Kick-off memo: tracked pool cleaning robot

Owners of family pools up to 12 m long want the floor, walls and waterline cleaned without hiring help. We will build a corded, tracked pool cleaning robot for them, 40,000 a year.

**Use**
- It scrubs what it passes over and drives at 10 m/min or more, in runs of two hours.
- It filters 15 cubic metres of water an hour and holds back particles down to 60 microns.
- It carries 1.5 kg of wet leaves and sand, in at least 4 litres. The owner empties it from above, without tools, opening it with a pull of 30 N at most. A full debris container must stand a 45 N lift.
- One person lifts the robot out: 8.5 kg dry at most, and 150 N on whatever the hand holds. People also haul on the cable, so that must take 150 N too.
- It fits a storage shelf space of 500 x 440 x 330 mm, cable aside.

**Surroundings**
- Depth to 5 m, IP68. Water at 6 to 34 °C with 4 ppm chlorine and 5,000 ppm salt, and full sun on deck.

**Given**
- Our poolside supply: 29 V DC, 150 W, with the stop button on it.
- Our floating cable: three cores, 11 mm thick, 18 m long.

**Money and shop**
- Factory cost of 160 euros, without the supply.
- We mould plastics and assemble by hand. We have no welding or gluing line, and our moulds take straight slides but no unscrewing cores. Dealers must be able to replace worn parts with a screwdriver.

**Design reasoning**

**Where the watts and newtons go**

The supply sets the limits. It gives 150 W at 29 V, or 5.2 A, for pumping, driving and steering together. I give the pump 4 A and the drive 1 A, which is 145 W at the supply.

In water the robot should weigh little, because on a wall the tracks have to carry that weight by grip. I aim for about 0.4 kg, or 4 N. Closed-cell foam in the lid and nose provides lift, and two steel blocks of 35 x 30 x 12 mm low in the chassis keep it upright. Hull drag at 0.19 m/s is about 2 N (½ x 1000 x 0.113 m² x 0.19²). Driving therefore needs few newtons, which leaves most of the torque for the brushes.

**Getting the debris out from above**

The debris sits in a rigid basket that lifts straight out under a rear-hinged lid. My first thought is to put the pump above the basket. The basket is 200 mm high and ends 248 mm above the floor. The sealed motor unit needs another 107 mm, which makes 355 mm against the 330 allowed, and the pump would have to be moved at every emptying. So the motor unit stands ahead of the basket.

Water enters a belly slot of 30 x 150 mm, lifts a rubber flap and passes outward through four mesh panels. The cloth is 50 micron polyester with the frames moulded onto it. About 600 cm² of it is open, so the water passes at some 50 mm/s. The pump then draws from the room inside the covers. That saves a suction duct, but every seam must be tight: each cover stops only 0.1 mm short of its seam.

**One motor for two tracks and two brushes**

Two drive motors would steer by the tracks. With two of these motors at 1 A each, the robot takes 6 A, or 174 W. A second planetary gearbox, seal and barrel would also count against the 160 euros. I use one drive motor and steer with water.

A 36 mm gearmotor gives 1.5 N m, and I count on 100 of its listed 110 rpm. Its 13-tooth pinion drives a 45-tooth ring inside the right front wheel, which gives 5.2 N m at 29 rpm. At the track's 64 mm pitch radius that is 81 N of pull before the brushes take their share. Coupled straight to the wheel, the gearbox itself would have to carry the 5.2 N m. The same ring turns the front brush at 100 rpm, so its tips run at well over twice ground speed. The right track turns the rear axle, which is also the rear brush, and that drives the left track.

The pinion hangs outside the seal. An acetal bush 13 mm from the middle of its teeth takes the tooth force, which would otherwise act 29 mm out from the gearbox face.

The wheels run on plain acetal bushes, wet. Ball bearings would need seals against salt and would cost more, and at 29 to 55 rpm they gain nothing. There is no tensioner: the wheels are 1.6 mm larger in radius than the moulded TPU loop, which stretches it by 10 mm.

**Choosing where the water leaves**

An axial impeller 70 mm across turns inside a ported drum. With the drum at zero, nearly all the water leaves upward and rearward through the lid and presses the robot down. Turned 145 degrees either way, the drum opens one side duct and keeps about a quarter of the top port open, so the robot is still held down. Separate valves would need an actuator and a shaft seal each; the drum needs one 25 mm gearmotor at 0.2 A. Geared 4 to 1, it turns the drum at 180 degrees a second.

**Keeping 5 m of water out**

Motors and board share one round housing of glass-filled PP. With no welding or gluing, it closes on an O-ring squeezed by a fifth (3.5 mm cord in a 2.8 mm gap) and four acetal clips. At 5 m the water presses the cover shut with about 830 N (0.05 N/mm² x π x 72.7²), so the clips do their work in air. Ribs 10 mm high stiffen the cover. Lip seals close the three shafts.

The pump motor takes 96 W and gives 73 W, so 23 W become heat. It hangs from the cover and presses on a thermal pad over the wetted floor, with a 100 °C cut-out inside.

**Materials and moulds**

At 40,000 a year nearly everything is injection moulded. I choose ASA for the outer covers in the sun, PP for chassis and basket, glass-filled PP for wheels and motor unit, acetal for pinions, drum, bushes, clips and the lid's pull, ABS for the pump's ducts and TPE for the brush skins. Walls are about 2.5 mm with 0.6 degrees of draft. Ring and pinion are drafted the same way, so their flanks lie parallel. Threads in the mouldings are formed by the screws, since we have no unscrewing cores. The brush tubes are sawn from extruded PVC pipe; foam pads, mesh and inlet flap are die cut. Motors, seals, connectors, cable swivel and A4 screws are bought.

**Cable and lifting**

The cable enters behind the handle through a gland and drops to a sealed three-pin plug on the motor unit. A loop inside lets the cover around the gland be laid aside. A pull goes from that cover into the water manifold, and from there into two towers on the chassis, with a share through the motor unit's cover, to which the manifold is also screwed, and its clips. The handle is screwed to the front cover, whose shelves reach under the chassis flange, so the robot hangs on them and not on screw threads alone. Two pegs on the cover around the gland hold the front cover's upper edge when the pull is forward.

**Order of assembly and service**

The motor unit is closed and leak tested first. It goes into the chassis, followed by the manifold, hood and pinion, then the body and front cover. The brushes, wheels and tracks follow, then the side covers. The plug, the cover around the gland, the basket and the lid come last. For service, the side covers unclip from inside the chassis once the basket is out, one screw frees each wheel, and the tracks pull off by hand.

**Against the brief**

- Size: met, 448 x 392 x 292 mm over the stretched tracks, against 500 x 440 x 330.
- Mass: met, 7.5 kg against 8.5.
- Speed: met, 11.6 m/min (28.9 rpm x 2π x 0.064 m) against 10.
- Debris: volume met, about 5 litres (128 x 204 x 200 mm inside, less the inlet) against 4. The 1.5 kg load and 45 N lift are to be tested.
- Particles: missed. The cloth holds back 50 microns, but gaps of 0.15 to 0.3 mm round the frames and the inlet can let some past it. Rubber gaskets must close these gaps; how they are held without glue, and how the one at the inlet still lets the basket slide home, has to be worked out.
- Flow: missed. I estimate 11.6 m³/h against 15. As the supply is given, the ducts must be widened; by how much, and what thrust the top jet then keeps, has to be worked out.
- Supply: to be tested. Steady running takes about 148 W of the 150 on paper, with the board's own 3 W, which leaves almost no margin. With the pump at full power, the 150 W would be passed when the drum turns (154 W) or the drive pushes at its 2 A limit (177 W). At such moments the board throttles the pump to 2.8 A (81 + 58 + 6 + 3 = 148 W). The supply's tolerance is to be tested, and so is whether the weaker top jet still holds the robot on a wall.
- Scrubbing: missed on a hard, flat floor with new tracks. The fins are moulded to reach 0.8 mm (front) and 0.6 mm (rear) below the unstretched track, and stretching the skins onto their tubes adds about 0.4 mm, but stretching the track puts its lugs 1.6 mm lower. With new tracks the tips stay about 0.5 mm clear, and they bear only as the lugs wear. Longer front fins would use up the 0.6 mm of room left in their tunnel. The track's lugs must be 1.5 mm shorter, so that the tips bear by about 1 mm; their shape, and what grip that costs, have to be worked out.
- Walls and waterline: not shown. The top jet gives at most about 6 N (3.2 kg/s at 1.8 m/s). Square to the wall, that makes only 2.9 N of grip (0.5 x 5.8 N) against 4 N of weight with an empty basket and up to 2 N of drag, so the jet's rearward part must push the robot up as well. The angle this takes, and the weight that the nose gains as it leaves the water, have to be worked out and the grille shaped to suit. Half a kilo of sand weighs another 3 N under water, so the board sends the robot up the walls before it cleans the floor.
- Turning: missed with sand in the basket; to be tested without, with little margin on paper. The side jet gives about 3.3 N (2.1 kg/s at 1.6 m/s) at 75 mm, or 0.25 N m. With both tracks locked to one speed, a turn on the spot would take about 0.4 N m from the weight alone (0.5 x 4 N x 0.2 m), so the robot can't do that. It can turn only while sliding sideways: the jet's 3.3 N just exceeds the tracks' whole grip of about 2.9 N (0.5 x 5.8 N, of which the remaining top jet adds up to 1.8 N). Half a kilo of sand raises that grip to 4.4 N (0.5 x 8.8 N). Each track must have its own drive motor, of 0.5 A so that the supply's load stays the same, and the rear axle must no longer couple them; room for the second motor, where the cable's loop now lies, has to be worked out.
- Two-hour runs: to be tested. Sending all 23 W through the 3 mm plastic floor under the pad would take a drop of some 120 K, so much of the heat must leave by the sides. In water at 34 °C the cut-out leaves 66 K, or about 13 W through that floor (23 x 66 / 120). The path for the other 10 W has to be worked out; if it falls short, the floor there must be of metal.
- 5 m and IP68, 150 N on handle and cable: to be tested.
- Emptying without tools: met, as the lid's catches, the basket's handle and its door's clasp all work by hand.
- Opening pull: about 25 N by estimate, to be tested.
- Chlorine, salt, sun and water at 6 to 34 °C: to be tested. The basket springs are 304 steel, which may pit in salt, and the nitrile seals will age; both are service parts. The springs must be of 316 instead.
- Screwdriver service: met for wheels and their bushes, tracks and whole rollers. A brush skin alone would need compressed air, and the cable's gland nut a spanner, so spare skins come on whole rollers and spare cables in their cover with the plug on, at a higher price. A screwdriver is then enough for these too. The drive's own bush and seal sit behind a pressed cross pin, which needs a punch, so they must be supplied in a spare barrel with its motor.
- No welding or gluing: met, with screws, nuts, snaps, press fits and overmoulding only.
- Moulds: no unscrewing cores, met. That straight slides free every moulding isn't shown; the parting of each mould has to be worked out.
- Cost: not costed; parts, moulding and labour have to be added up against the 160 euros. Plain bushes and snap fits serve it; the second drive motor counts against it.

The wider ducts, the reshaped grille, the gaskets, the shorter lugs, the 316 springs and the second drive motor are not in the model that follows. All of them must be made before release.

design.py (build123d, millimetres) builds the pieces and their assembly, and ends with product, the parts list, where each made piece names the folder of its shop programs. Its other words: bodies: what moves as one, the first standing still; joins: how the copies of a body hold; joints: a tree, each at 0 in the pose drawn; after: joints that move first; holds_by: the pair that keeps a setting, or hand, or load; stops: copies that meet at the end of a range; couples: gears, screws, belts and cables; rolls: how it runs on the floor; cables: drawn only; order: each copy with the way it comes from, and how far; show: about six seconds of the product at work; comes_out: pulls right out; along: threaded on before the wire is fixed; limbs: a latch, tab or flap that bends as part of its piece; yearly: how many are made in a year; spec: the ratings, loads, sizes and flows of such a product; drives: what moves each axis; tools: tool points with their payload. Part 1 of 3:

FILE: design.py
import math
from functools import cache

from build123d import *

# Tracked pool cleaner. x runs rearward from the front axle, z up from the floor; the cable enters on the -y side.

WALL = 2.5
DRAFT, SHUT_OFF = 0.6, 4  # the second where the halves of a mould shut on each other
CORNER, ROOT = 1.5, 1  # radii inside the corners of walls, and at the roots of ribs and bosses
SEAM = 0.1  # each cover stops this short of a seam: the pump draws from the room inside them
PILOT = {2.9: 2.3, 3.5: 2.8, 4.2: 3.3}  # for thread-forming screws
CLEAR = {2.9: 3.2, 3: 3.3, 3.5: 3.8, 4: 4.3, 4.2: 4.5}
BOSS = {2.9: 6, 3.5: 7.2, 4.2: 8.4}

# Running gear
WHEELBASE, FRONT_R, REAR_R = 340, 67.5, 37.5  # radii over the lugs
FRONT_AXLE, REAR_AXLE = (0, FRONT_R), (WHEELBASE, REAR_R)
TILT = math.degrees(math.atan2(FRONT_R - REAR_R, WHEELBASE))
SPAN = math.dist(FRONT_AXLE, REAR_AXLE)
TRACK_Y, TRACK_W, LUG_H, BAND, COG_H = 174, 34, 3.5, 3.5, 4.8
TRACK_STRETCH = 1.6  # the wheels are this much larger in radius than the moulded loop: 10 mm of stretch, 30 N in each run
LUGS, TRACK_COGS, FRONT_COGS, REAR_COGS = 35, 89, 36, 19
WHEEL_Y, WHEEL_W, HUB_Z, HUB_FOOT, JOURNAL, WHEEL_GATE = 156, 32.5, 20, 1.5, 30, (27, 0)
AXLE_D, AXLE_END, REAR_JOURNAL, REAR_HEX, FORK_BORE, FORK_GAP = 25, 186, 26, 17, 31, 20
FORK = [(205, 18), (240, 18), (WHEELBASE + 20, 18, 19), (WHEELBASE + 20, REAR_R + 20, 19), (240, 71), (205, 71)]  # as seen from the side
FORK_DEPTH, FORK_RINGS = [(207, 145), (246, 171), (268, 171), (305, 160), (305, 153), (WHEELBASE - 4, 153), (WHEELBASE - 4, 145)], (28, 42, 56)  # its flanges from above; radii of its cross ribs
AXLE_RIBS, DRIVE_PIN_L, DRIVE_PIN_Z = (100, 135, 170, 285, 320, 355), 20, 2  # angles round the front axle; the pinion's cross pin
MODULE, PINION_TEETH, RING_TEETH, SHIFT, GEAR_W, GEAR_Y = 2.25, 13, 45, 0.3, 16.5, 156.5
MESH = MODULE * (RING_TEETH - PINION_TEETH) / 2
DRIVE_ANGLE, BRUSH_ANGLE = 45, 225  # round the front axle
DRIVE, BRUSH = ((MESH * math.cos(math.radians(a)), FRONT_R + MESH * math.sin(math.radians(a))) for a in (DRIVE_ANGLE, BRUSH_ANGLE))
FINS, FLAPS, SLIT, CHEVRON, TUBE_D, TUBE_WALL = 14, 6, 1.7, 2, 40, 2
FRONT_BRUSH_R, FRONT_BRUSH_Y, REAR_BRUSH_R, REAR_BRUSH_Y = 42.8, 126, 38.1, 139
TUBE_KEYS, KEY_W, KEY_H, PLUG_L = 2, 2.4, 1.2, 40  # ribs inside a brush tube, and how deep its adapters go in
ADAPTER_R = TUBE_D / 2 + 2.9
FLOOD_PORTS, FLOOD_W, FLOOD_R = 3, 8, 11  # notches in the flange of each adapter: their width, and the radius that they start at
STUB, STUB_HEX, HOLDER_Y, HOLDER_NECK, HOLDER_SCREWS = 14, 9.5, 129.2, 19.5, 18.5
SIDE_COVER_Y, SIDE_COVER_INSET = 191.6, 6.5
SIDE_POSTS = [(74, 0), (86, 28), (86, -28), (246, 15), (246, -15), (262, 0)]  # along and across the side cover
SIDE_CLIPS, CLIP_ACROSS = (100, 228), 10  # along it, and to either side of its middle

# Chassis
FLOOR, RIM, TUB_Y, TUB_FRONT, TUB_KNEE, TUB_REAR = 18, 158, 146, -41, 256, 320
NOOK_X = -32  # the front wall steps back to here at both corners, for the screws of the front cover
TUB = [(TUB_FRONT, 62, 6), (NOOK_X, 74, 6), (NOOK_X, 119, 8), (-16, 134), (-5, 134), (-5, 150), (TUB_KNEE - 5.6, 150), (TUB_REAR, 100, 45)]
RIB_PITCH, RIB_FROM, RIB_FOOT = 11, 145, 74
INLET = (193, 223, 75)  # x from, x to, half width
THROAT_TOP = 63.5
BODY_SCREWS, BODY_SEAT = [(165, 131), (304, 64.5)], 130
UNIT_LEGS, UNIT_SEAT = [(80, 47), (80, -47), (40, -55)], 46
COVER_SCREWS, SHELF_T, COVER_BOSS_H = [(-38.5, 92), (-38.5, 108)], 3, 9  # from below, through the front cover's shelves
ANCHOR = (61, 126)  # towers that the manifold is screwed down on, so that a pull on the cable goes into the chassis
SKIRT_SCREWS, SKIRT_GAP = [(178, 100), (238, 100)], 8  # dirt passes under the flaps ahead of and behind the intake
DRAIN_PLUGS, DRAIN_X = (-72, -24, 24, 72), 266
SPRINGS, SPRING_D, SPRING_WIRE = [(162, 0), (252, 0)], 14, 1
WEIGHT, WEIGHT_AT, POCKET_SCREWS = (35, 30, 12), (165, 50), 28

# Skin: arches in planes that fan out from one axis
FAN, FAN_HALF, FAN_HOLE = (130, 70), 170, 22
SKIN = [  # x and z on the middle line, half width at the shoulder, crown, fullness of the flank, shoulder's blend
    (-61, 70, 111, 1, 4.1, 42), (-60, 115, 112, 2, 3.9, 36), (-55, 175, 113, 5, 3.7, 17), (-36, 235, 117, 9, 3.4, 9),
    (8, 277, 122, 10, 2.6, 8), (70, 290, 128, 9, 2.1, 8), (130, 290, 129, 9, 2, 8), (190, 288, 124, 10, 1.9, 8),
    (250, 285, 116, 13, 1.9, 10), (295, 282, 112, 19, 1.9, 16), (322, 269, 113, 27, 1.9, 28), (336, 236, 120, 30, 2, 44),
    (345, 193, 129, 29, 2.1, 54), (353, 135, 140, 27, 2.3, 58), (361, 70, 146, 24, 2.5, 58)]
SCOOP = [  # x and z on the middle line, half width, depth
    (-72, 112, 110, 22), (-55, 140, 116, 28), (-39, 168, 119, 36), (-24, 202, 118, 46), (-9, 226, 115, 50),
    (10, 244, 114, 46), (24, 262, 117, 44), (38, 279, 124, 40), (58, 296, 130, 44)]
# Seams and edges as seen from the side: x, z, corner radius
LID_FRONT = [(70, 310), (70, 279), (85, 233)]
LID_EDGE = [(85, 233), (129, 230, 200), (200, 217, 300), (256, 211, 60), (308, 229, 60)]
LID_TAIL, BODY_TAIL = (380, 250), (380, 223)  # the seam opens at the rear, where the lid dips into the body
CHEEK_EDGE = [(71, 226, 25), (5, 165, 60)]
CHIN = [(-12, 138), (-29, 116, 40), (-50, 100, 20), (-80, 95)]
HEM = [(-5, 148, 7), (5, 138, 14), (152, 112, 30), (245, 138, 200), (301, 150, 200), (380, 158)]
CREASE = [(-10, 168), (43, 153, 150), (115, 139, 60), (215, 156), (278, 169, 200), (380, 180)]
SHROUD_SEAM = [(-10, 28, 150), (-2, 66, 40), (17, 91, 4), (17, 121), (70, 126)]  # from above: x, y
HANDLE = [  # y, then x and z of its front and rear edges
    (0, -38, 248, -5, 273), (35, -38, 248, -4, 272), (70, -37, 245, -1, 270), (95, -33, 239, 3, 266), (108, -30, 232, 6, 263), (118, -26, 224, 9, 260)]
HANDLE_END, HANDLE_SEAT, HANDLE_SCREWS = 116, 12, [(107, 242), (105, 255)]
HANDLE_RIBS, HANDLE_RIB_L = (0.31, 0.69), 24  # behind the grip, as shares of its height; they end in the screws' bosses
LOUVRE = [(23, 180, 5), (74, 224, 30), (94, 230, 20), (154, 225, 5), (144, 169, 4), (98, 160, 6), (60, 167, 90)]
LOUVRE_THROAT = [(71, 196, 2), (73, 210, 4), (90, 220.5, 4), (118, 220, 2), (118, 190, 2), (96, 187, 30), (79, 188, 4)]
LOUVRE_BARBS = [  # both ends on the inner edge of the body's window, and the way that it points
    ((72, -159.5, 168.7), (82, -159.7, 166.8), (0, 0, -1)), ((115, -158.9, 167.2), (125, -158.4, 169.2), (0, 0, -1)), ((146.4, -149.6, 204), (148.2, -146.9, 214), (1, 0, 0))]
VANES = [[(44, 174), (73, 211, 34), (96, 215, 60), (142, 209)], [(55, 170), (78, 195, 30), (103, 200, 60), (141, 195)],
         [(69, 165), (88, 182, 20), (108, 185, 60), (139, 183)], [(82, 163.5), (97, 175, 14), (126, 174)]]
GRILLE = [(252, 35, 5), (303, 37, 7)]
STREAKS = [[(201, 63), (256, 57, 22), (260, 41)], [(209, 72), (268, 63, 28), (272, 41)], [(212, 84), (281, 69, 32), (285, 41)], [(218, 97), (295, 78, 42), (299, 41)],
           [(74, 10), (118, 10)], [(74, 30), (118, 30)]]
CABLE_D, CABLE_ENTRY, CABLE_SEAT, GLAND_D = 11, (33, -64), 256, 25
HINGE, LID_OPEN = (306, 246), 100
HINGE_Y, HINGE_W, HINGE_SLOT_TOP, LID_STOP = 52, 4.4, 254.8, (291.25, 229)  # the open lid's rear edge meets the stop
BRACKET_SOCKET, BARB_ROOM = (299, 310.6, 196, 218), 0.3  # x from, x to, bottom and top; the barb's room under it
PIN_D, PIN_HOLE, PIN_CREST, LID_PIN_L, DOOR_PIN_L = 3, 3, 3.08, 16, 10  # grooved pins in H11 holes
TROUGH, TROUGH_Z, TROUGH_DRAIN, DRAIN_D = (285, 324, 97), 210.5, (302, 0), 6  # under the hinge: front, rear and half width of its floor
TROUGH_BOW, TROUGH_LEAN = 229, 30  # its rear wall is bowed as the body's is, and leans back to meet it
BAFFLE = [(285.9, 112), (285.9, 70), (290, 61)]  # keeps the pump from drawing through the seam at the hinge
LINER_Z, MOUTH_X, MOUTH_R, DUCT_HALF, DUCT_ROOF = 248, 112, 22, 47, (283, 267)
LINER_REAR = HINGE[0] + 4
SILL_X, SILL_HALF = MOUTH_X - 2.6, 43  # the rear wall of the top outlet, which the liner's edge meets
LINER_SCREWS = [(155, 92), (155, 58), (235, 58), (295, HINGE_Y + HINGE_W / 2)]  # the last lies in the hinge's fork
LATCH_HALF, LATCH_TIP, LATCH_ROOT, LATCH_SEAT, LATCH_SCREW, POCKET_FLOOR = 36, 50, 69.8, 279, (81, 24), 268
POCKET_HALF = LATCH_HALF + 1.5
LID_GATE_Z = 288.2  # on its front edge, behind the latch
CATCH, CATCH_W, CATCH_T, CATCH_BARB, CATCH_ROOT = (92, 131.5, 243), 12, 1.8, 1.6, 261  # x, the inner face and the height of the barb of the lid's corner catches
LEDGE_HEM = 274.3  # the shroud's ledge is cut square at both sides
LID_REST = (88, 70, 283.8)  # the catches draw two studs of the lid down on the shroud's ledge
SHROUD_SCREWS = [(92, 112, 246), (53, 24, POCKET_FLOOR - WALL)]  # x, y, the height of the seat
TIE, DECK_KEY = (28, 112, 248.5), 102  # the handle's pull goes by the shroud and the manifold into the body's deck and the chassis
FLOAT_SPIKE, FRONT_FLOAT_Z, FLOAT_WING, FLOAT_NOTCH = (85, 192), (164, 217), (49, 34), (-3, -72, -16)  # y and z; bottom and top; x and y; x and both y

# Filter basket
BASKET = (140, 276, 113, 99)  # x of front and rear, half width there
BASKET_TOP, BASKET_FOOT, BASKET_DRAFT, FLANGE_Z = LINER_Z, 48, 0.8, 226  # its springs press the rim against the liner
WINDOW_Z, WINDOW_H, WINDOW_LONG, WINDOW_SHORT, MESH_T = 146, 144, 172, 104, 0.4
BAIL_W, BAIL_TOP, BAIL_FOOT, BAIL_PIN = 16, 243, 74, 92
BAIL_WEB, BAIL_RIB, BAIL_RIB_W, BAIL_RIB_FOOT, BAIL_BEND, DIMPLE_PITCH = 2.8, 7.8, 2.2, 125, 7, 14
BAIL_Z = BAIL_TOP - BAIL_RIB / 2
DOOR_HINGE, DOOR_LUG_Y, DOOR_LEDGE, FLAP_SCREWS, FLAP_X = (269.5, 43), 60, 259, (-60, 0, 60), 230.5

# Sealed motor unit, pump and jet selector
UNIT, UNIT_R, UNIT_FLOOR, UNIT_TOP, UNIT_LID = (48, 0), 70, 89, 150, 3.5
BARREL_Y, BARREL_EARS, GEARBOX_Y, SHAFT, FLAT, SEAL_D, SEAL_W = 86, 31, 136, 8, 7, 16, 7
DRIVE_BUSH_D, DRIVE_BUSH_L, DRIVE_BUSH_GATE = 16.6, 8, 7.7
SPIGOT_R, SPIGOT_L, SPIGOT_RIBS, CORD, RING_SEAT, RING_CORNER = UNIT_R - 0.15, 11, 12, 3.5, 4.6, 0.7  # the cover's pilot; its O-ring is squeezed by a fifth
COVER_RIB, COVER_RIB_H, COVER_ARCS = 2.7, 10, (22, 55, 85)
COVER_RIBS = (22.5, 52.5, 82.5, 127.5, 142.5, 157.5, 172.5, 187.5, 202.5, 232.5, 247.5, 277.5, 307.5, 337.5)  # angles round the pump, between the slats of its guard
PUMP, PUMP_D, PUMP_L, PUMP_EARS, MOTOR_FLANGE = (78, 0), 63, 88, 38, 4
WELL_FLOOR, HEAT_PAD = UNIT_TOP - PUMP_L - 2.5, (22, 58, 3)  # the pad is squeezed between the pump motor and the wetted floor
IMPELLER_Z, IMPELLER_R, IMPELLER_PITCH, BLADE_ARC = 178, 35, (26, 36), 108  # the pitch at a blade's leading and trailing edge
BLADE_T, BLADE_SHAPE = (3.2, 1.6), (0.5, 0.85, 1, 1, 0.9, 0.75, 0.5)  # thickness at root and tip, and its shares from edge to edge
DRUM_R, DRUM_Z, DRUM_MODULE, DRUM_TEETH, SELECTOR_TEETH, DRUM_GEAR_Z, SELECTOR_ANGLE = 38, 172, 1.25, 64, 16, 177, 105
SELECTOR = (PUMP[0] + (DRUM_MODULE * (DRUM_TEETH + SELECTOR_TEETH) / 2) * math.cos(math.radians(SELECTOR_ANGLE)),
            (DRUM_MODULE * (DRUM_TEETH + SELECTOR_TEETH) / 2) * math.sin(math.radians(SELECTOR_ANGLE)))
SELECTOR_EARS, SELECTOR_SHAFT, SELECTOR_FLAT, SELECTOR_HUB = 18, 6, 5, 9
DRUM_WINDOW, DRUM_PORT, DRUM_TURN = 69, 100, 145  # half angles of the drum's side window and of the top ports; the turn that opens a side jet and leaves a quarter of the top port open
DRUM_TAB_Z, DRUM_TAB_W, DRUM_STOP_D = 166, 8, 5
DUCT_FLOOR, DUCT_TOP, DUCT_END = 185, 228, 133
MANIFOLD_SCREWS, FLOOR_SCREWS, HOOD_SCREW = [(31, 18), (119, 23), ANCHOR], [(64.3, 66), (118.5, 70), (125.3, 122)], (88, 54)
INLET_SOCKET, SOCKET_D, SOCKET_FLAT, PLUG_D, PLUG_THREAD = (24, -44), 18, 8, 22, 17
BOARD_Z, BOARD_T, BOARD_SCREWS = 101, 1.6, [(-7, 21), (38, 21.5), (6, -46), (63, -57)]
HEADERS = {"supply": (26, -53), "pump": (61, -44), "drive": (6, 21.5), "selector": (23, 21.5)}
BOARD = [(-13, 27), (-18, 10), (-18, -14), (-9, -37), (8, -54), (30, -64), (54, -66), (70, -62), (70, -37), (54, -28), (43, -12), (43, 27)]

# ---------------------------------------------------------------- drawing aids
SIDE = Plane.XZ  # sketches in x and z; its normal points to -y
FRONT = Plane.YZ  # sketches in y and z; its normal points to +x
CUT, KEEP = Mode.SUBTRACT, Mode.INTERSECT


def tan(degrees):
    return math.tan(math.radians(degrees))


def polar(radius, degrees, centre=(0, 0)):
    return centre[0] + radius * math.cos(math.radians(degrees)), centre[1] + radius * math.sin(math.radians(degrees))


def rect(x0, x1, y0, y1, r=0):
    return [(x0, y0, r), (x1, y0, r), (x1, y1, r), (x0, y1, r)]


def both_sides(half):
    """An outline that is symmetric about its first axis, from the corners on one side."""
    return [*half, *((p[0], -p[1], *p[2:]) for p in reversed(half) if p[1])]


def outline(corners, z=0, inset=0):
    """A closed wire through corners (u, v) or (u, v, radius), moved inward by inset."""
    spots = [Vector(c[0], c[1], z) for c in corners]
    hand = math.copysign(1, sum(a.cross(b).Z for a, b in zip(spots, spots[1:] + spots[:1])))
    edges, ends = [], []
    for k, corner in enumerate(corners):
        a, b = (spots[k] - spots[k - 1]).normalized(), (spots[(k + 1) % len(spots)] - spots[k]).normalized()
        turn = math.atan2(a.cross(b).Z, a.dot(b))
        tip = spots[k] + Vector(-a.Y - b.Y, a.X + b.X) * (hand * inset / (1 + a.dot(b)))
        if len(corner) > 2 and corner[2]:
            r = max(corner[2] - inset * hand * math.copysign(1, turn), 0.3)
            back = r * abs(math.tan(turn / 2))
            edges.append(Edge.make_three_point_arc(tip - a * back, tip + (b - a).normalized() * (r / math.cos(turn / 2) - r), tip + b * back))
            ends.append((tip - a * back, tip + b * back))
        else:
            edges.append(None)
            ends.append((tip, tip))
    lines = [Edge.make_line(p[1], q[0]) for p, q in zip(ends, ends[1:] + ends[:1])]
    return Wire([e for pair in zip(edges, lines) for e in pair if e])


def prism(corners, z0, z1, draft=0, on=Plane.XY, inset=0):
    """The outline at z0, drawn out to z1; it narrows on the way by the draft angle."""
    if not draft:
        return on.location * Solid.extrude(Face(outline(corners, z0, inset)), (0, 0, z1 - z0))
    return on.location * Solid.make_loft([outline(corners, z0, inset), outline(corners, z1, inset + abs(z1 - z0) * tan(draft))], ruled=True)


def block(x0, x1, y0, y1, z0, z1, draft=0, r=0):
    return prism(rect(x0, x1, y0, y1, r), z0, z1, draft)


def post(d, z0, z1, at=(0, 0), draft=0, on=Plane.XY):
    """A round post or hole, d across at z0, that narrows toward z1 by the draft angle."""
    base, high = Plane((*at, z0), x_dir=(1, 0, 0), z_dir=(0, 0, z1 - z0)), abs(z1 - z0)
    return on.location * (Solid.make_cone(d / 2, d / 2 - high * tan(draft), high, base) if draft else Solid.make_cylinder(d / 2, high, base))


def pilot(d, mouth, end, at=(0, 0), on=Plane.XY):
    """The cored hole that a screw of diameter d forms its thread in."""
    return post(PILOT[d] + 0.1, mouth, end, at, 0.55, on)


def turned(profile, at=(0, 0), on=Plane.XY):
    """A profile of (radius, z) corners, revolved about z."""
    return on.location * Pos(*at) * Solid.revolve(Plane.XZ.location * Face(outline(profile)), 360, Axis.Z)


def boss(d, end, root, at=(0, 0), draft=DRAFT, r=ROOT):
    """A round boss, d across at its end, that widens by the draft toward the wall at the height root and runs into it with a radius."""
    foot, sunk = d / 2 + abs(end - root) * tan(draft), root + math.copysign(0.5, root - end)
    return turned([(0, end), (d / 2, end), (foot, root, r), (foot + r, root), (foot + r, sunk), (0, sunk)], at)


def at_level(shape, z):
    """The edges that lie flat at the height z."""
    return [e for e in shape.edges() if all(abs((e @ t).Z - z) < 0.01 for t in (0, 0.5, 1))]


def rounded(solid, z, r):
    """The solid with a radius on all its edges at the height z."""
    return solid.fillet(r, at_level(solid, z))


def strip(path, wide):
    """The corners of a narrow strip along a path of corners."""
    spots, sides = [Vector(*p[:2]) for p in path], ([], [])
    for k, corner in enumerate(path):
        a = (spots[max(k, 1)] - spots[max(k, 1) - 1]).normalized()
        b = (spots[k + 1] - spots[k]).normalized() if k + 1 < len(path) else a
        for side, way in zip(sides, (1, -1)):
            spot = spots[k] + Vector(-a.Y - b.Y, a.X + b.X) * (way * wide / 2 / (1 + a.dot(b)))
            side.append((spot.X, spot.Y, corner[2] - way * math.copysign(wide / 2, a.cross(b).Z) if corner[2:] else 0))
    return sides[0] + sides[1][::-1]


def profile(corners, inset=0, half=200):
    """An outline as seen from the side, drawn right through the robot."""
    return prism(corners, -half, half, on=SIDE, inset=inset)


def hexagon(across):
    return [polar(across / math.sqrt(3), 60 * k) for k in range(6)]


def lug(at, r, root, y0, y1):
    """A round-ended hinge lug about an axis along y, standing up or hanging down from the height root."""
    x, z = at
    end, spread = z + math.copysign(r, z - root), abs(z - root) * tan(1.5)
    shape = [(x - r - spread, root), (x + r + spread, root), (x + r, end, r - 0.3), (x - r, end, r - 0.3)]
    return profile(shape) & block(x - 20, x + 20, y0, y1, root, 2 * end - z, DRAFT)


def teardrop(front, rear, z=0):
    """The outline round two circles that lie SPAN apart along x."""
    lean = math.degrees(math.acos((front - rear) / SPAN))
    a, b = (Vector(*polar(front, lean), z), Vector(*polar(rear, lean, (SPAN, 0)), z))
    c, d = Vector(b.X, -b.Y, z), Vector(a.X, -a.Y, z)
    return Wire([Edge.make_line(a, b), Edge.make_three_point_arc(b, (SPAN + rear, 0, z), c), Edge.make_line(c, d), Edge.make_three_point_arc(d, (-front, 0, z), a)])


def gear(module, teeth, z0, z1, shift=0, backlash=0.25, tip=1, root=1.25, draft=DRAFT):
    """Involute teeth of 20 degrees, one of them on +x, that narrow from z0 to z1 by the draft."""
    pitch, angle = module * teeth / 2, math.radians(20)
    base, involute = pitch * math.cos(angle), lambda a: math.tan(a) - a

    def section(z, inset):
        top, foot = pitch + (tip + shift) * module - inset, pitch - (root - shift) * module - inset
        start = max(base, foot)
        def half(r):
            lean = math.acos(min(base / r, 1))
            return math.degrees((math.pi / 2 + 2 * shift * math.tan(angle)) / teeth + involute(angle) - involute(lean) - backlash / 2 / pitch - inset / base)
        edges = []
        for k in range(teeth):
            spot = lambda r, way, step=0: Vector(*polar(r, 360 * (k + step) / teeth + way * half(r)), z)
            rise, fall = ([spot(r, way) for r in (start, (2 * start + top) / 3, top)[::-way]] for way in (-1, 1))
            edges += [Edge.make_three_point_arc(*rise), Edge.make_line(rise[-1], fall[0]), Edge.make_three_point_arc(*fall)]
            gap = [fall[-1], *([spot(foot, 1), spot(foot, -1, 1)] if foot < base else []), spot(start, -1, 1)]
            edges += [Edge.make_line(a, b) for a, b in zip(gap, gap[1:])]
        return Wire(edges)
    if not draft:
        return Solid.extrude(Face(section(z0, 0)), (0, 0, z1 - z0))
    return Solid.make_loft([section(z0, 0), section(z1, abs(z1 - z0) * tan(draft))], ruled=True)


def around(solid, count, start=0):
    return [Rot(0, 0, start + 360 * k / count) * solid for k in range(count)]


def pair(*solids):
    """The solids, and their mirror images on the robot's other side."""
    return [*solids, *(s.mirror(Plane.XZ) for s in solids)]


def either_side(spots):
    """The places (x, y, ...) and their mirror images."""
    return [(x, way * y, *rest) for x, y, *rest in spots for way in (-1, 1)]


def smooth(rows, count):
    """Rows at even steps along their first two numbers, on curves through the given ones that never overshoot."""
    steps = [math.dist(a[:2], b[:2]) for a, b in zip(rows, rows[1:])]
    rates = [[(v - u) / h for u, v in zip(a, b)] for a, b, h in zip(rows, rows[1:], steps)]
    slopes = [rates[0], *([2 * p * q / (p + q) if p * q > 0 else 0 for p, q in zip(a, b)] for a, b in zip(rates, rates[1:])), rates[-1]]
    out = []
    for i in range(count):
        s, k = i * sum(steps) / (count - 1), 0
        while k < len(steps) - 1 and s > steps[k]:
            s, k = s - steps[k], k + 1
        t, h = s / steps[k], steps[k]
        out.append([(1 + 2 * t) * (1 - t) ** 2 * a + t * (1 - t) ** 2 * h * p + t * t * (3 - 2 * t) * b + t * t * (t - 1) * h * q for a, b, p, q in zip(rows[k], rows[k + 1], slopes[k], slopes[k + 1])])
    return out


def grown(grid, by):
    """A net of points, moved along its own normals."""
    def slope(line, k):
        return line[min(k + 1, len(line) - 1)] - line[max(k - 1, 0)]
    return [[p + slope(row, j).cross(slope([r[j] for r in grid], i)).normalized() * by for j, p in enumerate(row)] for i, row in enumerate(grid)]


def lofted(grid):
    """A solid through sections that are each a spline through a row of points, closed by a line."""
    return Solid.make_loft([Wire([Edge.make_spline(row, parameters=list(range(len(row)))), Edge.make_line(row[-1], row[0])]) for row in grid])


# ---------------------------------------------------------------- the skin that all covers are cut from
def skin_section(x, z, shoulder, crown, full, blend):
    """An arch in the plane through the fan axis and (x, z): flank, rounded shoulder, crowned middle, and down again."""
    reach = math.dist((x, z), FAN)
    high = reach - crown
    flank = lambda r: Vector(shoulder + (FAN_HALF - shoulder) * (1 - (r / high) ** full), r)
    middle = lambda y: Vector(y, reach - crown * (y / shoulder) ** 2)
    a, b = flank(high - blend), middle(shoulder - blend)
    pull = 0.38 * (a - b).length
    c, d = a + (a - flank(high - blend - 0.1)).normalized() * pull, b + (b - middle(shoulder - blend - 0.1)).normalized() * pull
    def graded(length, count):  # steps that grow away from the shoulder
        return [0.3 * blend * k + (length - 0.3 * blend * count) * (k / count) ** 2.4 for k in range(1, count + 1)]
    half = [*(flank(high - blend - s) for s in graded(high - blend - FAN_HOLE, 6)[::-1]),
            *(a * (1 - t) ** 3 + c * (3 * t * (1 - t) ** 2) + d * (3 * t * t * (1 - t)) + b * t ** 3 for t in (0, 0.2, 0.4, 0.6, 0.8, 1)),
            *(middle(shoulder - blend - s) for s in graded(shoulder - blend, 5))]
    spot = lambda y, r: Vector(FAN[0] + (x - FAN[0]) * r / reach, y, FAN[1] + (z - FAN[1]) * r / reach)
    return [*(spot(-p.X, p.Y) for p in half), *(spot(p.X, p.Y) for p in half[-2::-1])]


@cache
def skin(out=0):
    """All that lies within the outer surface, or within a surface so far outside it."""
    grid = grown([skin_section(*row) for row in smooth(SKIN, 30)], -out)
    for k in (0, -1):
        grid[k] = [Vector(p.X, p.Y, FAN[1]) for p in grid[k]]
    return lofted(grid)


@cache
def scoop(out=0):
    """The hollow behind the handle that the hand goes into."""
    turns = [math.radians(a) for a in range(-90, 91, 10)]
    rows = smooth(SCOOP, 16)
    grid = [[Vector(x - deep * (1 - abs(math.cos(t)) ** 0.75), half * math.copysign(abs(math.sin(t)) ** 0.75, t), z) for t in turns] for x, z, half, deep in rows]
    grid = grown(grid, out)
    for k in (0, -1):
        grid[k] = [Vector(p.X, p.Y, rows[k][1]) for p in grid[k]]
    return lofted(grid)


@cache
def dished(out=0):
    """The skin with the scoop taken out of it."""
    return skin(out) - scoop(-out)


# ---------------------------------------------------------------- covers
COVER_SIDE = [(-80, 310), *LID_FRONT, *CHEEK_EDGE, *CHIN]
BODY_SIDE = [*LID_EDGE[::-1], *CHEEK_EDGE, *HEM, BODY_TAIL]
LID_SIDE = [*LID_FRONT[:2], *LID_EDGE, LID_TAIL, (380, 310)]
UNDER_DECK = [(-90, 233), *LID_EDGE, BODY_TAIL, (380, 80), (-90, 80)]
SHROUD_PLAN = both_sides([*SHROUD_SEAM, (104, 126)])
HANDLE_SOCKET = [(94, 236), (HANDLE_END + 0.8, 221.5), (HANDLE_END + 0.8, 266), (94, 272)]


def handle_sockets(out):
    return pair(prism(HANDLE_SOCKET, HANDLE_SEAT + out, -60, -DRAFT, FRONT, 0.4 - out))


def cover_shelves():
    """They reach under the chassis's flange, so that the robot hangs on them, each with a gusset at both ends."""
    (_, inner), (_, outer) = COVER_SCREWS
    top, rear = RIM - WALL, NOOK_X - 2
    shelf = prism(rect(inner - 8, outer + 8, top - SHELF_T, top), rear, -70, -DRAFT, FRONT) & block(-80, 0, 0, 200, 100, top)
    gussets = [prism(rect(y - 0.8, y + 0.8, 120, top - 1), rear, -70, -DRAFT, FRONT) & profile([(rear, top), (rear, top - 5), (-62, 122), (-80, 122), (-80, top)]) for y in (inner - 6.5, outer + 6.5)]
    return pair(shelf.fuse(*gussets))


def make_front_cover(pinned=True):
    with BuildPart() as cover:
        add(dished())
        add(profile(COVER_SIDE, SEAM), mode=KEEP)
        add(dished(-WALL).cut(*handle_sockets(WALL), *cover_shelves(), *pair(post(6, 0, -70, FLOAT_SPIKE, -DRAFT, FRONT))), mode=CUT)
        add(prism(SHROUD_PLAN, 200, 310, inset=-SEAM), mode=CUT)
        x, y, z = TIE
        add(pair(prism(rect(y - 6.5, y + 6.5, z - 1.5, z + 1.5), HANDLE_SEAT + 1, x + 8, DRAFT, FRONT)))  # tongues that the shroud hooks into
        if pinned:
            add(pair(post(6.3, z - 3, z + 3, (x, y)), *[post(CLEAR[4.2], RIM - 7, RIM, at) for at in COVER_SCREWS]), mode=CUT)
        add(handle_sockets(0), mode=CUT)
        add(pair(*[post(CLEAR[4.2], 0, 20, at, on=FRONT) for at in HANDLE_SCREWS]), mode=CUT)
        add(prism(rect(-23, 23, 110, 117, 2.5), -70, -50, on=FRONT), mode=CUT)  # vent slot
        add(prism(rect(-20, 20, 155, 173, 4), -60, -25, on=FRONT) & scoop(0.4), mode=CUT)  # seat of the label
    return cover.part


def float_notch():
    """Room for the fingers at the plug."""
    low, top = FRONT_FLOAT_Z
    return prism(rect(*FLOAT_NOTCH[1:], low - 10, top + 10), FLOAT_NOTCH[0], HANDLE_SEAT + 1, -SHUT_OFF, FRONT)


def make_front_float():
    low, top = FRONT_FLOAT_Z
    (_, inner), (_, outer) = COVER_SCREWS
    with BuildPart() as foam:
        add(prism(rect(-125, 125, low, top, 4), HANDLE_SEAT, -35, 1.5, FRONT) & profile([(-37.5, low - 5), (-6.5, top + 5), (20, top + 5), (20, low - 5)]))
        add(prism(rect(FLOAT_WING[1], 125, low, top, 4), HANDLE_SEAT, FLOAT_WING[0], 1.5, FRONT))  # over the drive motor
        add(float_notch(), mode=CUT)
        add(pair(*[prism(rect(inner - 6, outer + 6, low - 10, RIM + COVER_BOSS_H + 1.5, 3), HANDLE_SEAT, end, -1.5, FRONT) for end in (-40, 55)]), mode=CUT)  # it passes over the chassis's bosses
        add(pair(post(5, 4, -40, FLOAT_SPIKE, -1, FRONT)), mode=CUT)
    return foam.part


def handle_section(y, x0, z0, x1, z1, out=0):
    """The grip's section at y: an arched face with a lip at each edge and two ribs, open to the rear. With out: the room behind it."""
    lip, top = x0 + 16 - out / 10, min(x1 + 9, HANDLE_SEAT - 0.5) - out / 10
    spot = lambda x, z: Vector(x, y, z)
    def face(inset, low, high):
        mid = ((x0 + x1) / 2 - 1.6 + inset * 0.7, (z0 + z1) / 2 + 2 - inset * 0.7)
        a, b = spot(x0 + inset * 2.1, z0 + inset), spot(x1 + inset * 0.3, z1 - inset)
        return [Edge.make_line(spot(low, z0 + inset - 0.8), a), Edge.make_three_point_arc(a, spot(*mid), b), Edge.make_line(b, spot(high, z1 - inset + 0.4))]
    outer, inner = face(out, lip, top), face(3, lip, top)
    if out:
        ends = [outer[2] @ 1, spot(top, 310), spot(60, 310), spot(60, 190), spot(lip, 190), outer[0] @ 0]
        return Wire([*outer, *(Edge.make_line(a, b) for a, b in zip(ends, ends[1:]))])
    arch, back = inner[1], [inner[0] @ 0, inner[0] @ 1]
    edges = [Edge.make_line(outer[0] @ 0, back[0]), inner[0]]
    share = lambda z: (z - back[1].Z) / ((arch @ 1).Z - back[1].Z)
    gone = 0
    for rib in HANDLE_RIBS:
        z = z0 + rib * (z1 - z0)
        low, high = share(z - 1.5), share(z + 1.5)
        middle = arch @ share(z)
        tip = middle.X + HANDLE_RIB_L * (1.3 - rib) * (1 - (y / 180) ** 2)
        corners = [arch @ low, spot(tip, (arch @ low).Z + 0.35), spot(tip, (arch @ high).Z - 0.35), arch @ high]
        edges += [Edge.make_three_point_arc(arch @ gone, arch @ ((gone + low) / 2), arch @ low), *(Edge.make_line(a, b) for a, b in zip(corners, corners[1:]))]
        gone = high
    edges += [Edge.make_three_point_arc(arch @ gone, arch @ ((gone + 1) / 2), arch @ 1), inner[2], Edge.make_line(inner[2] @ 1, outer[2] @ 1)]
    return Wire([*outer, *edges[::-1]])


def handle_loft(out=0):
    rows = smooth([*((-y, *rest) for y, *rest in HANDLE[:0:-1]), *HANDLE], 21)
    return Solid.make_loft([handle_section(*row, out) for row in rows])


def make_handle():
    with BuildPart() as handle:
        add(handle_loft())
        add(Compound(pair(*[post(BOSS[4.2], HANDLE_SEAT, -40, at, -DRAFT, FRONT) for at in HANDLE_SCREWS])) & handle_loft(1.5))
        add(prism(rect(-HANDLE_END, HANDLE_END, 200, 300), HANDLE_SEAT + 1, -50, DRAFT, FRONT), mode=KEEP)
        add(pair(*[pilot(4.2, HANDLE_SEAT, HANDLE_SEAT - deep, at, FRONT) for at, deep in zip(HANDLE_SCREWS, (28, 14))]), mode=CUT)
    return handle.part


def shroud_hollows(out):
    """The finger pocket, the cable's cup and the screw wells, or their walls if out is given."""
    x, y, seat = SHROUD_SCREWS[0]
    return [prism(rect(10, 90, -POCKET_HALF, POCKET_HALF, 3), POCKET_FLOOR - out, 300, -2, inset=-out),
            post(31 + 2 * out, CABLE_SEAT - out, 300, CABLE_ENTRY, -2), *pair(post(9.5 + 1.6 * out, seat + WALL - out, 300, (x, y), -1))]


def keeper():
    """The rib beside a screw well that a catch of the lid snaps under."""
    x, y, z = CATCH
    edge = SHROUD_SEAM[-1][1] + 0.4
    shape = [(117, 300), (117, z + 3), (120, z), (y - 0.3, z), (y - 0.5, z + 5), (edge + 1.2, CATCH_ROOT - 2), (edge - 1.7, 300)]
    return prism(shape, x - 3, x + 3, on=FRONT) & block(x - 1, x + 1, 100, 140, z, 300, -DRAFT)


def make_shroud():
    step, (x, y, z) = LID_FRONT[0][0] - SEAM, TIE
    solid = [*shroud_hollows(WALL), *pair(post(5.6, z - 2.2, 300, (x, y), -DRAFT), block(x, SHROUD_SCREWS[0][0], y - 1, y + 1, z + 2, 300, -DRAFT), keeper())]  # with a peg and its web at each side
    with BuildPart() as shroud:
        add(dished())
        add(prism(SHROUD_PLAN, 200, 310, inset=SEAM), mode=KEEP)
        add(pair(keeper()))
        add(block(step, 120, -140, 140, 240, 310) - skin(-3), mode=CUT)  # ledge under the lid
        add((dished(-WALL) & block(-30, step - 3, -140, 140, 190, 310)).cut(*solid), mode=CUT)
        add((skin(-3 - WALL).fuse(block(step - 6, 120, -140, 140, 260, LEDGE_HEM)) & block(step - 6, 120, -140, 140, 190, 310)).cut(*solid), mode=CUT)
        add(post(35, CABLE_SEAT + 5.5, CABLE_SEAT - 2, CABLE_ENTRY, -1.5))  # collar round the gland
        add([*shroud_hollows(0), *pair(post(6, LID_REST[2], 295, LID_REST[:2], -2))], mode=CUT)
        add(block(step - 0.1, 120, -50, 50, 250, 310, -DRAFT), mode=CUT)  # way for the hood
        add(block(LATCH_ROOT - 1.9, step + 1, -3, 3, POCKET_FLOOR - 0.7, POCKET_FLOOR + 1, -SHUT_OFF), mode=CUT)  # room for the latch's gate mark
        add([post(GLAND_D + 0.5, 240, 265, CABLE_ENTRY), *[post(CLEAR[3.5], 240, 275, at[:2]) for at in either_side(SHROUD_SCREWS)]], mode=CUT)
        seams = [shroud.faces().sort_by(Axis.X)[0], *(shroud.faces().sort_by_distance((40, way * 125, 273))[0] for way in SIDES)]
        chamfer([seam.edges().filter_by(lambda e: e.length > 20).sort_by(Axis.Z)[0] for seam in seams], 0.9)  # the seams' lower edges would end in a feather
    return shroud.part


def louvre_windows(deep=130):
    return pair(prism(LOUVRE, deep, 200, on=SIDE, inset=3.8))


def body_wells(out):
    return [post(9.2 + 1.6 * out, BODY_SEAT + WALL - out, 240, at, -DRAFT) for at in either_side(BODY_SCREWS)]


def bracket_hole():
    front, rear, low, top = BRACKET_SOCKET
    return block(front, rear, HINGE_Y - 0.05, HINGE_Y + HINGE_W + 0.05, low, top + 1, -0.55)


def bracket_socket():
    """The sleeve that a hinge bracket snaps into, the lid's stop in front of it, and the web that ties them together."""
    (front, rear, low, top), (stop, high), y = BRACKET_SOCKET, LID_STOP, HINGE_Y + HINGE_W / 2
    sleeve = [block(front - 2.5, rear + 2.4, HINGE_Y - 2.5, HINGE_Y + HINGE_W + 2.5, TROUGH_Z - 1, end, DRAFT) for end in (low, top)]
    web = profile([(stop - 2, TROUGH_Z), (front - 1, TROUGH_Z), (front - 1, top), (stop - 2, high - 2)]) & block(280, 320, y - 1.4, y + 1.4, TROUGH_Z, 260, DRAFT)
    return [*sleeve, web, block(stop - 4.2, stop, y - 8, y + 8, TROUGH_Z - WALL, high, DRAFT)]


def make_hinge_bracket():
    """It is pinned to the liner on the bench, and snaps into the body as the lid goes on. In its own plane y is the height."""
    (x, z), (front, rear, low, top) = HINGE, BRACKET_SOCKET
    ease, catch = (top - low) * tan(0.55) - 0.05, low - BARB_ROOM
    eye = [(rear + 1.7, top), (rear + 1.7, top + 2.5), (rear - 0.1, top + 4.5), (x + 4, z + 4, 3.7), (x - 3.2, z + 4, 3.7), (front - ease, z - 10)]
    foot = [(front - ease, top), (front + 0.05, low), (front + 1, low - 3), (rear - 3.4, low - 3), (rear - 3.4, top - 6), (rear - 1.8, top - 6)]
    barb = [(rear - 1.8, catch - 4), (rear - 0.6, catch - 4), (rear + 0.7, catch - 0.7), (rear + 0.7, catch), (rear - 0.05, catch), (rear + ease, top)]
    web = [(front + 2.2, low), (rear - 5.6, low), (rear - 5.6, top - 4), (rear - 2.2, top - 2), (x + 2, z - 4.5), (x - 2, z - 4.5), (front + 2.2, z - 10)]
    with BuildPart() as bracket:
        add([prism([*eye, *foot, *barb], 0, way * HINGE_W / 2) for way in (-1, 1)])
        add([prism(web, way * HINGE_W / 2, way * WALL / 2, 2) for way in (-1, 1)], mode=CUT)
        with Locations((x, z)):
            Hole(PIN_HOLE / 2)
    return bracket.part


def trough(out=0):
    """The room that the lid's rear edge dips into, or its walls if out is given."""
    (front, rear, half), floor, top = TROUGH, TROUGH_Z - out, 240
    bow, side = TROUGH_BOW + out * tan(45 - TROUGH_LEAN / 2), half + out
    flare = side + (top - floor) * tan(1)
    room = prism([(-flare, top), (-side, floor), (side, floor), (flare, top)], front - 6, 360, on=FRONT) & post(2 * bow, floor, top, (rear - TROUGH_BOW, 0), -TROUGH_LEAN)
    room = room.fillet(2 * CORNER + out, [e for e in room.edges() if e.center().X > front and floor + 1 < e.center().Z < top - 1])
    return room.fillet(ROOT + out, [e for e in at_level(room, floor) if e.center().X > front])


def body_room():
    """All that lies inside the body's wall and under its deck, with a radius between the two."""
    room = (skin(-WALL) & profile(UNDER_DECK, WALL + SEAM)).solid()
    return room.fillet(CORNER, [e for e in room.edges() if e.geom_type != GeomType.LINE and min((e @ 0).Z, (e @ 1).Z) > 200])


def make_body(drained=True):
    opening = both_sides([(-90, DUCT_END + 1), (130, DUCT_END + 1, 6), (141, BASKET[2] + 10, 8), (TROUGH[0] - 0.8, BASKET[3] + 9, 6), (TROUGH[0] - 0.8, 72), BAFFLE[2]])
    with BuildPart() as body:
        add(skin(1.2))
        add(profile(BODY_SIDE, SEAM), mode=KEEP)
        add(profile([*CREASE, (380, 250), (-10, 250)]) - skin(), mode=CUT)  # the hem stands out below the crease
        add(prism(opening, 205, 245, DRAFT, inset=-2.8) & profile([(150, 205), (274, 205), (272, 224), (256, 219, 40), (200, 224), (150, 233)]))  # rim inside the lid
        add(trough(), mode=CUT)
        add([prism(opening, 200, 250, -DRAFT), block(DECK_KEY - 2.9, DECK_KEY + 2.9, -DUCT_END - 5, DUCT_END + 5, 227, 240)], mode=CUT)
        add(prism(strip(both_sides(BAFFLE), 2.4), TROUGH_Z - WALL, LINER_Z - 0.2, DRAFT))
        add(body_room().cut(trough(WALL), *body_wells(WALL)), mode=CUT)
        add(Compound(body_wells(WALL)) & block(TROUGH[0], 400, -100, 100, 100, 200))
        add(pair(*bracket_socket()))
        add([*body_wells(0), *louvre_windows(), *pair(bracket_hole())], mode=CUT)
        add([post(CLEAR[4.2], 120, 140, at) for at in either_side(BODY_SCREWS)], mode=CUT)
        if drained:
            add(post(DRAIN_D, 200, 215, TROUGH_DRAIN), mode=CUT)
    return body.part

def louvre_funnel(inset):
    """From the window in the body's flank in to the end of the duct."""
    lean = Plane((0, -157, 160), x_dir=(1, 0, 0), z_dir=(0, -math.cos(math.radians(13.5)), math.sin(math.radians(13.5))))
    mouth = [(x, (z - 160) / math.cos(math.radians(13.5)), r) for x, z, r in LOUVRE]
    rim = Pos(0, -inset, 0) * lean.location * outline(mouth, 0, 4.1 + inset)
    throat = [SIDE.location * outline(LOUVRE_THROAT, DUCT_END + 0.5 + land, 1.5 * inset - 3 - land / 20) for land in (0, 0.5 + 0.7 * inset)]
    return Solid.make_loft([*throat, rim, Pos(0, -25, 0) * lean.location * outline(mouth, 0, 3.75 + inset)], ruled=True)


def along_barb(start, end, way, corners):
    """A section of corners (along way, along y), drawn from start to end."""
    section = Wire.make_polygon([Vector(start) + Vector(way) * out + Vector(0, y, 0) for out, y in corners])
    return Solid.extrude(Face(section), Vector(end) - Vector(start))


def make_left_louvre():
    with BuildPart() as louvre:
        add(louvre_funnel(0))
        add(prism(LOUVRE, 130, 180, on=SIDE) - skin(0.05))  # bezel
        add(louvre_funnel(2), mode=CUT)
        add(skin(2), mode=KEEP)
        add(Compound([prism(strip(path, 2.2), DUCT_END + 0.5, 170, DRAFT, SIDE) for path in VANES]) & (louvre_funnel(1) & skin(-0.5)))
        add([along_barb(*barb, [(-1.9, 0.2), (0.7, 0.2), (-1.3, 2.2), (-2.3, 2.2)]) for barb in LOUVRE_BARBS])
        add(along_barb(*LOUVRE_BARBS[2], [(-0.2, -1), (8, -1), (8, -3.2), (-0.2, -2.8)]), mode=CUT)  # way for the slide that forms the rear barb
    return louvre.part


def make_right_louvre():
    with BuildPart() as louvre:
        add(make_left_louvre().mirror(Plane.XZ))
    return louvre.part


def lid_bosses():
    return [(at, 3.5, LINER_Z + WALL, deep) for spot, deep in zip(LINER_SCREWS, (30, 31, 28.5, 23)) for at in either_side([spot])] + [(at, 2.9, LATCH_SEAT, 8.3) for at in either_side([LATCH_SCREW])]


def hinge_slots(more=0):
    """The hinge brackets pass through these as the lid opens."""
    return pair(block(HINGE[0], 350, HINGE_Y - 0.4 - more, HINGE_Y + HINGE_W + 0.4 + more, HINGE_SLOT_TOP + more, 220, -1))


def catch():
    """A leaf inside a front corner of the lid. Its barb bears at 45 degrees, so that a pull of about 25 N on the latch opens the lid."""
    x, y, z = CATCH
    crest, back = y - CATCH_BARB, y + CATCH_T
    shape = [(crest - 0.1, 290), (crest - 0.1, CATCH_ROOT + 7), (y, CATCH_ROOT + 4), (y, z + 0.3), (crest, z + 0.3 - CATCH_BARB), (crest, z - 2), (y + 0.3, z - 7.5), (back - 0.25, z - 7.5), (back + 0.25, 290)]
    return prism(shape, x - CATCH_W, x + CATCH_W, on=FRONT) & block(x - CATCH_W / 2, x + CATCH_W / 2, 100, 150, z - 7.5, 290, -DRAFT)


def make_lid():
    x = BAFFLE[0][0]
    baffle = block(x - 1, x + 1, -140, 140, LINER_Z, 295, -DRAFT).cut(block(280, 290, -FORK_OUTER - 0.5, FORK_OUTER + 0.5, 240, LINER_Z + 10.5, 1), duct_room(-0.5), prism(both_sides(GRILLE), 260, 300, 1, inset=-2.5))
    with BuildPart() as lid:
        add(skin())
        add(profile(LID_SIDE, SEAM), mode=KEEP)
        add(skin(-WALL).cut(*[post(BOSS[d], foot, 295, at, -DRAFT) for at, d, foot, _ in lid_bosses()], *baffle.solids(), *pair(catch(), post(4, LID_REST[2], 295, LID_REST[:2], -2))), mode=CUT)
        add([pilot(d, foot, foot + deep, at) for at, d, foot, deep in lid_bosses()], mode=CUT)
        add(Compound(pair(*[prism(strip(path, 1.6), 265, 300) for path in STREAKS])) - skin(-0.5), mode=CUT)
        add([prism(both_sides(GRILLE), 260, 300), *hinge_slots()], mode=CUT)
    return lid.part


def duct_roof(x):
    front, rear = DUCT_ROOF
    return front + (rear - front) * (x - MOUTH_X) / (308 - MOUTH_X)


def under_roof(down=0):
    """All that lies under the sloping roof of the lid's duct."""
    return profile([(60, 200), (60, duct_roof(60) - down), (360, duct_roof(360) - down), (360, 200)])


def make_grille():
    (x0, y0, _), (x1, y1, _) = GRILLE
    plan = both_sides(GRILLE)
    bars = [[(x - 1.5, -36), (x + 1.5, 0, 150), (x - 1.5, 36)] for x in (x0 + (x1 - x0) * k / 4 for k in (1, 2, 3))] + [[(x0 + 1, y), (x1 - 1, y)] for y in (-11.5, 11.5)]
    with BuildPart() as grille:
        add(prism(plan, 260, 295, DRAFT, inset=-0.05))
        add(prism(plan, 260, 295, -DRAFT, inset=3), mode=CUT)
        add(Compound([prism(strip(path, 2.9), 260, 292, 1) for path in bars[:3]]) & prism(plan, 260, 295, inset=1.5))
        add([prism(strip(path, 2.2), 260, 295, DRAFT) for path in bars[3:]])
        add(skin(0.8), mode=KEEP)
        add((prism(plan, 260, 295, DRAFT, inset=-1.7) - prism(plan, 260, 295, inset=1.5)) & skin(-WALL - 0.05) - under_roof())
        add(under_roof(), mode=CUT)
    return grille.part


def arch(x, r, inset):
    """The duct's section at x, with its upper corners rounded to r."""
    half, top = DUCT_HALF + 0.2, duct_roof(x) + 0.3
    return FRONT.location * outline([(-half, 200), (half, 200), (half, top, r), (-half, top, r)], x, inset)


def duct_room(inset):
    plan = both_sides([(MOUTH_X - 40, DUCT_HALF), (200, DUCT_HALF), (307, 42, 10)])
    arched = Solid.make_loft([arch(x, r, inset) for x, r in ((60, MOUTH_R + 7), (MOUTH_X + 3, MOUTH_R), (240, 3.5), (320, 3.5))], ruled=True)
    return prism(plan, LINER_Z + WALL, 290, 2, inset=inset) & under_roof(inset) & arched


def make_lid_duct():
    floor = LINER_Z + WALL
    with BuildPart() as duct:
        add(duct_room(0))
        add(block(MOUTH_X, 400, -100, 100, floor, 300, DRAFT), mode=KEEP)
        x, y = LINER_SCREWS[1]
        add(block(x - 6, x + 6, -y - 6, y + 6, floor, floor + 2, r=5))  # ears round two of the lid's bosses
        add([post(BOSS[3.5] + 0.2, floor, floor + 2, (x, way * y)) for way in (-1, 1)], mode=CUT)
        add(duct_room(2), mode=CUT)
        add(prism(both_sides(GRILLE), floor + 10, 290, inset=3), mode=CUT)
    return duct.part


def liner_room(inset):
    return prism(both_sides([(126, 116, 22), (283, 107, 20)]), LINER_Z + inset, 280, -8, inset=inset * 0.9)


FORK_OUTER = 2 * HINGE_Y + HINGE_W - DUCT_HALF - 0.3


def liner_slot():
    return block(MOUTH_X + 9, MOUTH_X + 18, -1.2, 1.2, LINER_Z, LINER_Z + 1.2, 1)


def make_liner(pinned=True):
    inner, outer, floor = DUCT_HALF + 0.3, FORK_OUTER, LINER_Z + WALL
    with BuildPart() as liner:
        add(liner_room(0))
        add(rounded(liner_room(WALL), floor, CORNER), mode=CUT)
        add(profile([(100, 235), (100, 272), (320, 252), (320, 235)]), mode=KEEP)
        add([block(MOUTH_X - 9, 200, -inner, inner, floor, 280, -SHUT_OFF), block(275, 320, 1.5 - outer, outer - 1.5, floor, 280)], mode=CUT)  # way for the duct
        add([block(MOUTH_X, 130, -inner, inner, LINER_Z, floor), block(275, LINER_REAR, -inner - 1, inner + 1, LINER_Z, floor), block(275, HINGE[0] - 4.6, 1 - outer, outer - 1, LINER_Z, floor)])
        add(pair(*[block(265, LINER_REAR, y, y + 3, LINER_Z, LINER_Z + 10, DRAFT) for y in (inner, outer - 3)],  # the hinge's forks
                 *[lug(HINGE, 3.8, LINER_Z + 0.5, y0, y1) for y0, y1 in ((inner + 0.1, HINGE_Y - 0.3), (HINGE_Y + HINGE_W + 0.3, outer - 0.1))]))
        add(pair(block(127, 147, inner, inner + 2, floor, LINER_Z + 8, 1), block(307.3, 309.3, 2, 30, LINER_Z + 1, LINER_Z + 5, 1)))
        add([prism([(-90, LINER_Z), (90, LINER_Z), (86, LINER_Z - 4, 5), (-86, LINER_Z - 4, 5)], 167, 169, on=FRONT), block(243, 245, -40, 40, LINER_Z, LINER_Z - 4, 1)])
        gusset = profile([(222, LINER_Z), (244, LINER_Z), (244, LINER_Z - 11)]) & block(200, 250, 13, 15, LINER_Z, 230, 1)
        add(pair(block(243, 245, BAIL_W / 2 + 1.5, 40, LINER_Z, LINER_Z - 12, 1), gusset))  # the rear rib stands taller beside the basket's handle
        add(pair(*[prism(strip(path, 2), LINER_Z, LINER_Z - 0.9) for path in ([(146, 46), (270, 44)], [(146, 104), (270, 92)])]))
        add([block(x - 1.1, x + 1.1, -BAIL_W / 2 - 0.3, BAIL_W / 2 + 0.3, LINER_Z, BAIL_TOP + 0.2, 1) for x in (BASKET[0] + 1.5, BASKET[1] - 1.5)])  # they shut the notches of the basket's handle
        add(liner_slot(), mode=CUT)
        add([post(CLEAR[3.5], 240, 255, at) for at in either_side(LINER_SCREWS)], mode=CUT)
        if pinned:
            add(post(PIN_D + 0.2, -70, 70, HINGE, on=SIDE), mode=CUT)
    return liner.part


FLOAT = [(134, 66, 6), (166, 66, 4), (166, 52, 4), (231, 52, 3), (231, 62, 3), (266, 62, 6), (266, 98, 8), (134, 106, 8)]
FLOAT_T, FLOAT_HOLE = 10, BOSS[3.5] - 0.4


def make_float():
    with BuildPart() as pad:
        add(prism(FLOAT, 0, FLOAT_T))
        with Locations(LINER_SCREWS[0]):
            Hole(FLOAT_HOLE / 2)
    return pad.part


def make_latch():
    x, y = LATCH_SCREW
    foot, high, crown = POCKET_FLOOR + 0.2, 288, 289.8
    def hood(at, top, leg, thick, half):
        inner = half - min(thick, 2.2)
        return FRONT.location * outline([(half, top - 1), (half, leg), (inner, leg), (inner, top - thick), (-inner, top - thick), (-inner, leg), (-half, leg), (-half, top - 1), (0, top, 500)], at)
    apron = [(way * (POCKET_HALF - 0.2 + (z - foot) * tan(2)), z) for way, z in ((-1, foot), (1, foot), (1, high), (-1, high))]
    with BuildPart() as latch:
        add(Solid.make_loft([hood(LATCH_ROOT, crown, foot + 2, 3.8, LATCH_HALF + 0.6), hood(LATCH_TIP, 288, 284.5, 1.7, LATCH_HALF + 0.35)], ruled=True))
        add(prism(apron, LATCH_ROOT - 2.2, LATCH_ROOT, on=FRONT))  # the rear wall of the finger pocket
        add(pair(*[block(LATCH_TIP, LATCH_ROOT, v - 0.8, v + 0.8, crown - v / LATCH_HALF - 0.7, 295) for (_, v), _ in STREAKS[-2:]]), mode=CUT)  # the lid's streaks run out on it
        add(prism(rect(-4.5, 4.5, LID_GATE_Z - 1.5, LID_GATE_Z + 0.8), LATCH_ROOT, LATCH_ROOT - 0.5, SHUT_OFF, FRONT), mode=CUT)  # room for the lid's gate mark
        add(pair(prism(rect(y - 6, y + 6, LATCH_SEAT - 2.2, LATCH_SEAT), LATCH_ROOT, x + 6, 0.5, FRONT)))
        add(pair(prism([(x - 1.6, y - 1.6, 1.2), (x + 7, y - 1.8), (x + 7, y + 1.8), (x - 1.6, y + 1.6, 1.2)], 270, 285)), mode=CUT)
    return latch.part


# ---------------------------------------------------------------- chassis and running gear
def on_side_cover(along, across):
    """x and z of a place on the side cover."""
    spot = Vector(along, across).rotate(Axis.Z, -TILT)
    return spot.X, FRONT_R + spot.Y


def tunnels(out):
    """The rooms that the two brushes turn in and the nooks at the roots of the forks, all open downward."""
    rooms = []
    for (x, z), r, way in ((BRUSH, FRONT_BRUSH_R + 1, 1), (REAR_AXLE, REAR_BRUSH_R + 2.8, -1)):
        rooms.append(profile([(x - way * 70, 0), (x + way * (r + 1.6), 0), (x + way * (r - 0.4), z + r, r - 0.5), (x - way * 70, z + r)], -out))
    return rooms + pair(prism(rect(TUB_KNEE - 1.5, 290, 134.5, 160), RIB_FOOT + out, 0, -DRAFT, inset=-out))


def tub_room():
    room = prism(both_sides(TUB), RIM, FLOOR + WALL, DRAFT, inset=WALL) & block(-100, 400, 2 - TUB_Y, TUB_Y - 2, RIM, FLOOR, 0.55)
    return room.cut(*tunnels(WALL))


def outboard():
    """All that lies outside the drafted inner face of the left wheel plate and fork."""
    return prism([(-220, 0), (2.3 - TUB_Y, 0), (2.3 - TUB_Y + RIM * tan(0.55), RIM), (-220, RIM)], -120, 420, on=FRONT)


def tub_ribs():
    rim = outline(both_sides([(100, TUB_Y), (TUB_KNEE, TUB_Y), TUB[-1]]))
    start = rim.param_at_point((RIB_FROM, TUB_Y, 0))
    ribs = []
    for k in range(round((rim.param_at_point((TUB_REAR, 0, 0)) - start) * rim.length / RIB_PITCH)):
        spot, along = (f(start + k * RIB_PITCH / rim.length) for f in (rim.position_at, rim.tangent_at))
        wall = Plane(spot, x_dir=along)
        lean = 0 if spot.Y > TUB_Y - 0.01 else (RIM - RIB_FOOT) * tan(DRAFT)
        if abs(spot.X - TUB_KNEE) > 3.5:
            rib = lambda half, out, z: outline([(-half, out - 2.4), (half, out - 2.4), (half - 1.2, out), (1.2 - half, out)], z)
            ribs.append(wall.location * Solid.make_loft([rib(3.4, 1.2 - lean, RIB_FOOT), rib(4.4, 1.6, RIM - 1)], ruled=True))
    for x, y in [(TUB_FRONT, RIB_PITCH * (k + 0.5)) for k in range(5)] + [(NOOK_X, 81 + RIB_PITCH * k) for k in range(4)]:
        ribs.append(Solid.make_loft([outline([(x + lean + 1, y - half), (x + lean + 1, y + half), (x + lean - out, y + half - 1.2), (x + lean - out, y - half + 1.2)], z)
                                     for z, lean, half, out in ((RIB_FOOT, (RIM - RIB_FOOT) * tan(DRAFT), 2.6, 0.8), (RIM - 1, 0, 3.5, 0.9))], ruled=True))
    return pair(*ribs)


def fork_flanges():
    """They make a channel of a fork, deepest where it leaves the tub, with cross ribs round the rear axle."""
    frame = prism(FORK, TUB_Y - 1, 175, DRAFT, SIDE, 0.01)
    flanges = frame - prism([(190, z) for _, z in FORK[:1]] + FORK[1:-1] + [(190, z) for _, z in FORK[-1:]], TUB_Y - 2, 176, -DRAFT, SIDE, 2.9)
    rings = [post(2 * r + 2.2, TUB_Y - 1, WHEEL_Y - 3, REAR_AXLE, DRAFT, SIDE) - post(2 * r - 2.2, TUB_Y - 2, WHEEL_Y, REAR_AXLE, -DRAFT, SIDE) for r in FORK_RINGS]
    spine = prism(strip([on_side_cover(SIDE_POSTS[-1][0] + 5.5, 0), on_side_cover(SPAN - FORK_BORE / 2 - 1, 0)], 2.4), TUB_Y - 1, WHEEL_Y - 3, DRAFT, SIDE)
    depth = prism([(x, -y) for x, y in FORK_DEPTH], 0, 100)
    return [*(flanges & depth).solids(), *(ring & prism(FORK, 140, 160, on=SIDE, inset=1.5) & depth for ring in rings), spine]


def tower(at, foot, top, narrow):
    """A hollow post on the floor, and the room inside it."""
    return post(narrow + 4.4, top, foot, at, -1), post(narrow, top - WALL, 0, at, -1)


def basket_half(x):
    front, rear, wide, narrow = BASKET
    return wide + (narrow - wide) * (x - front) / (rear - front)
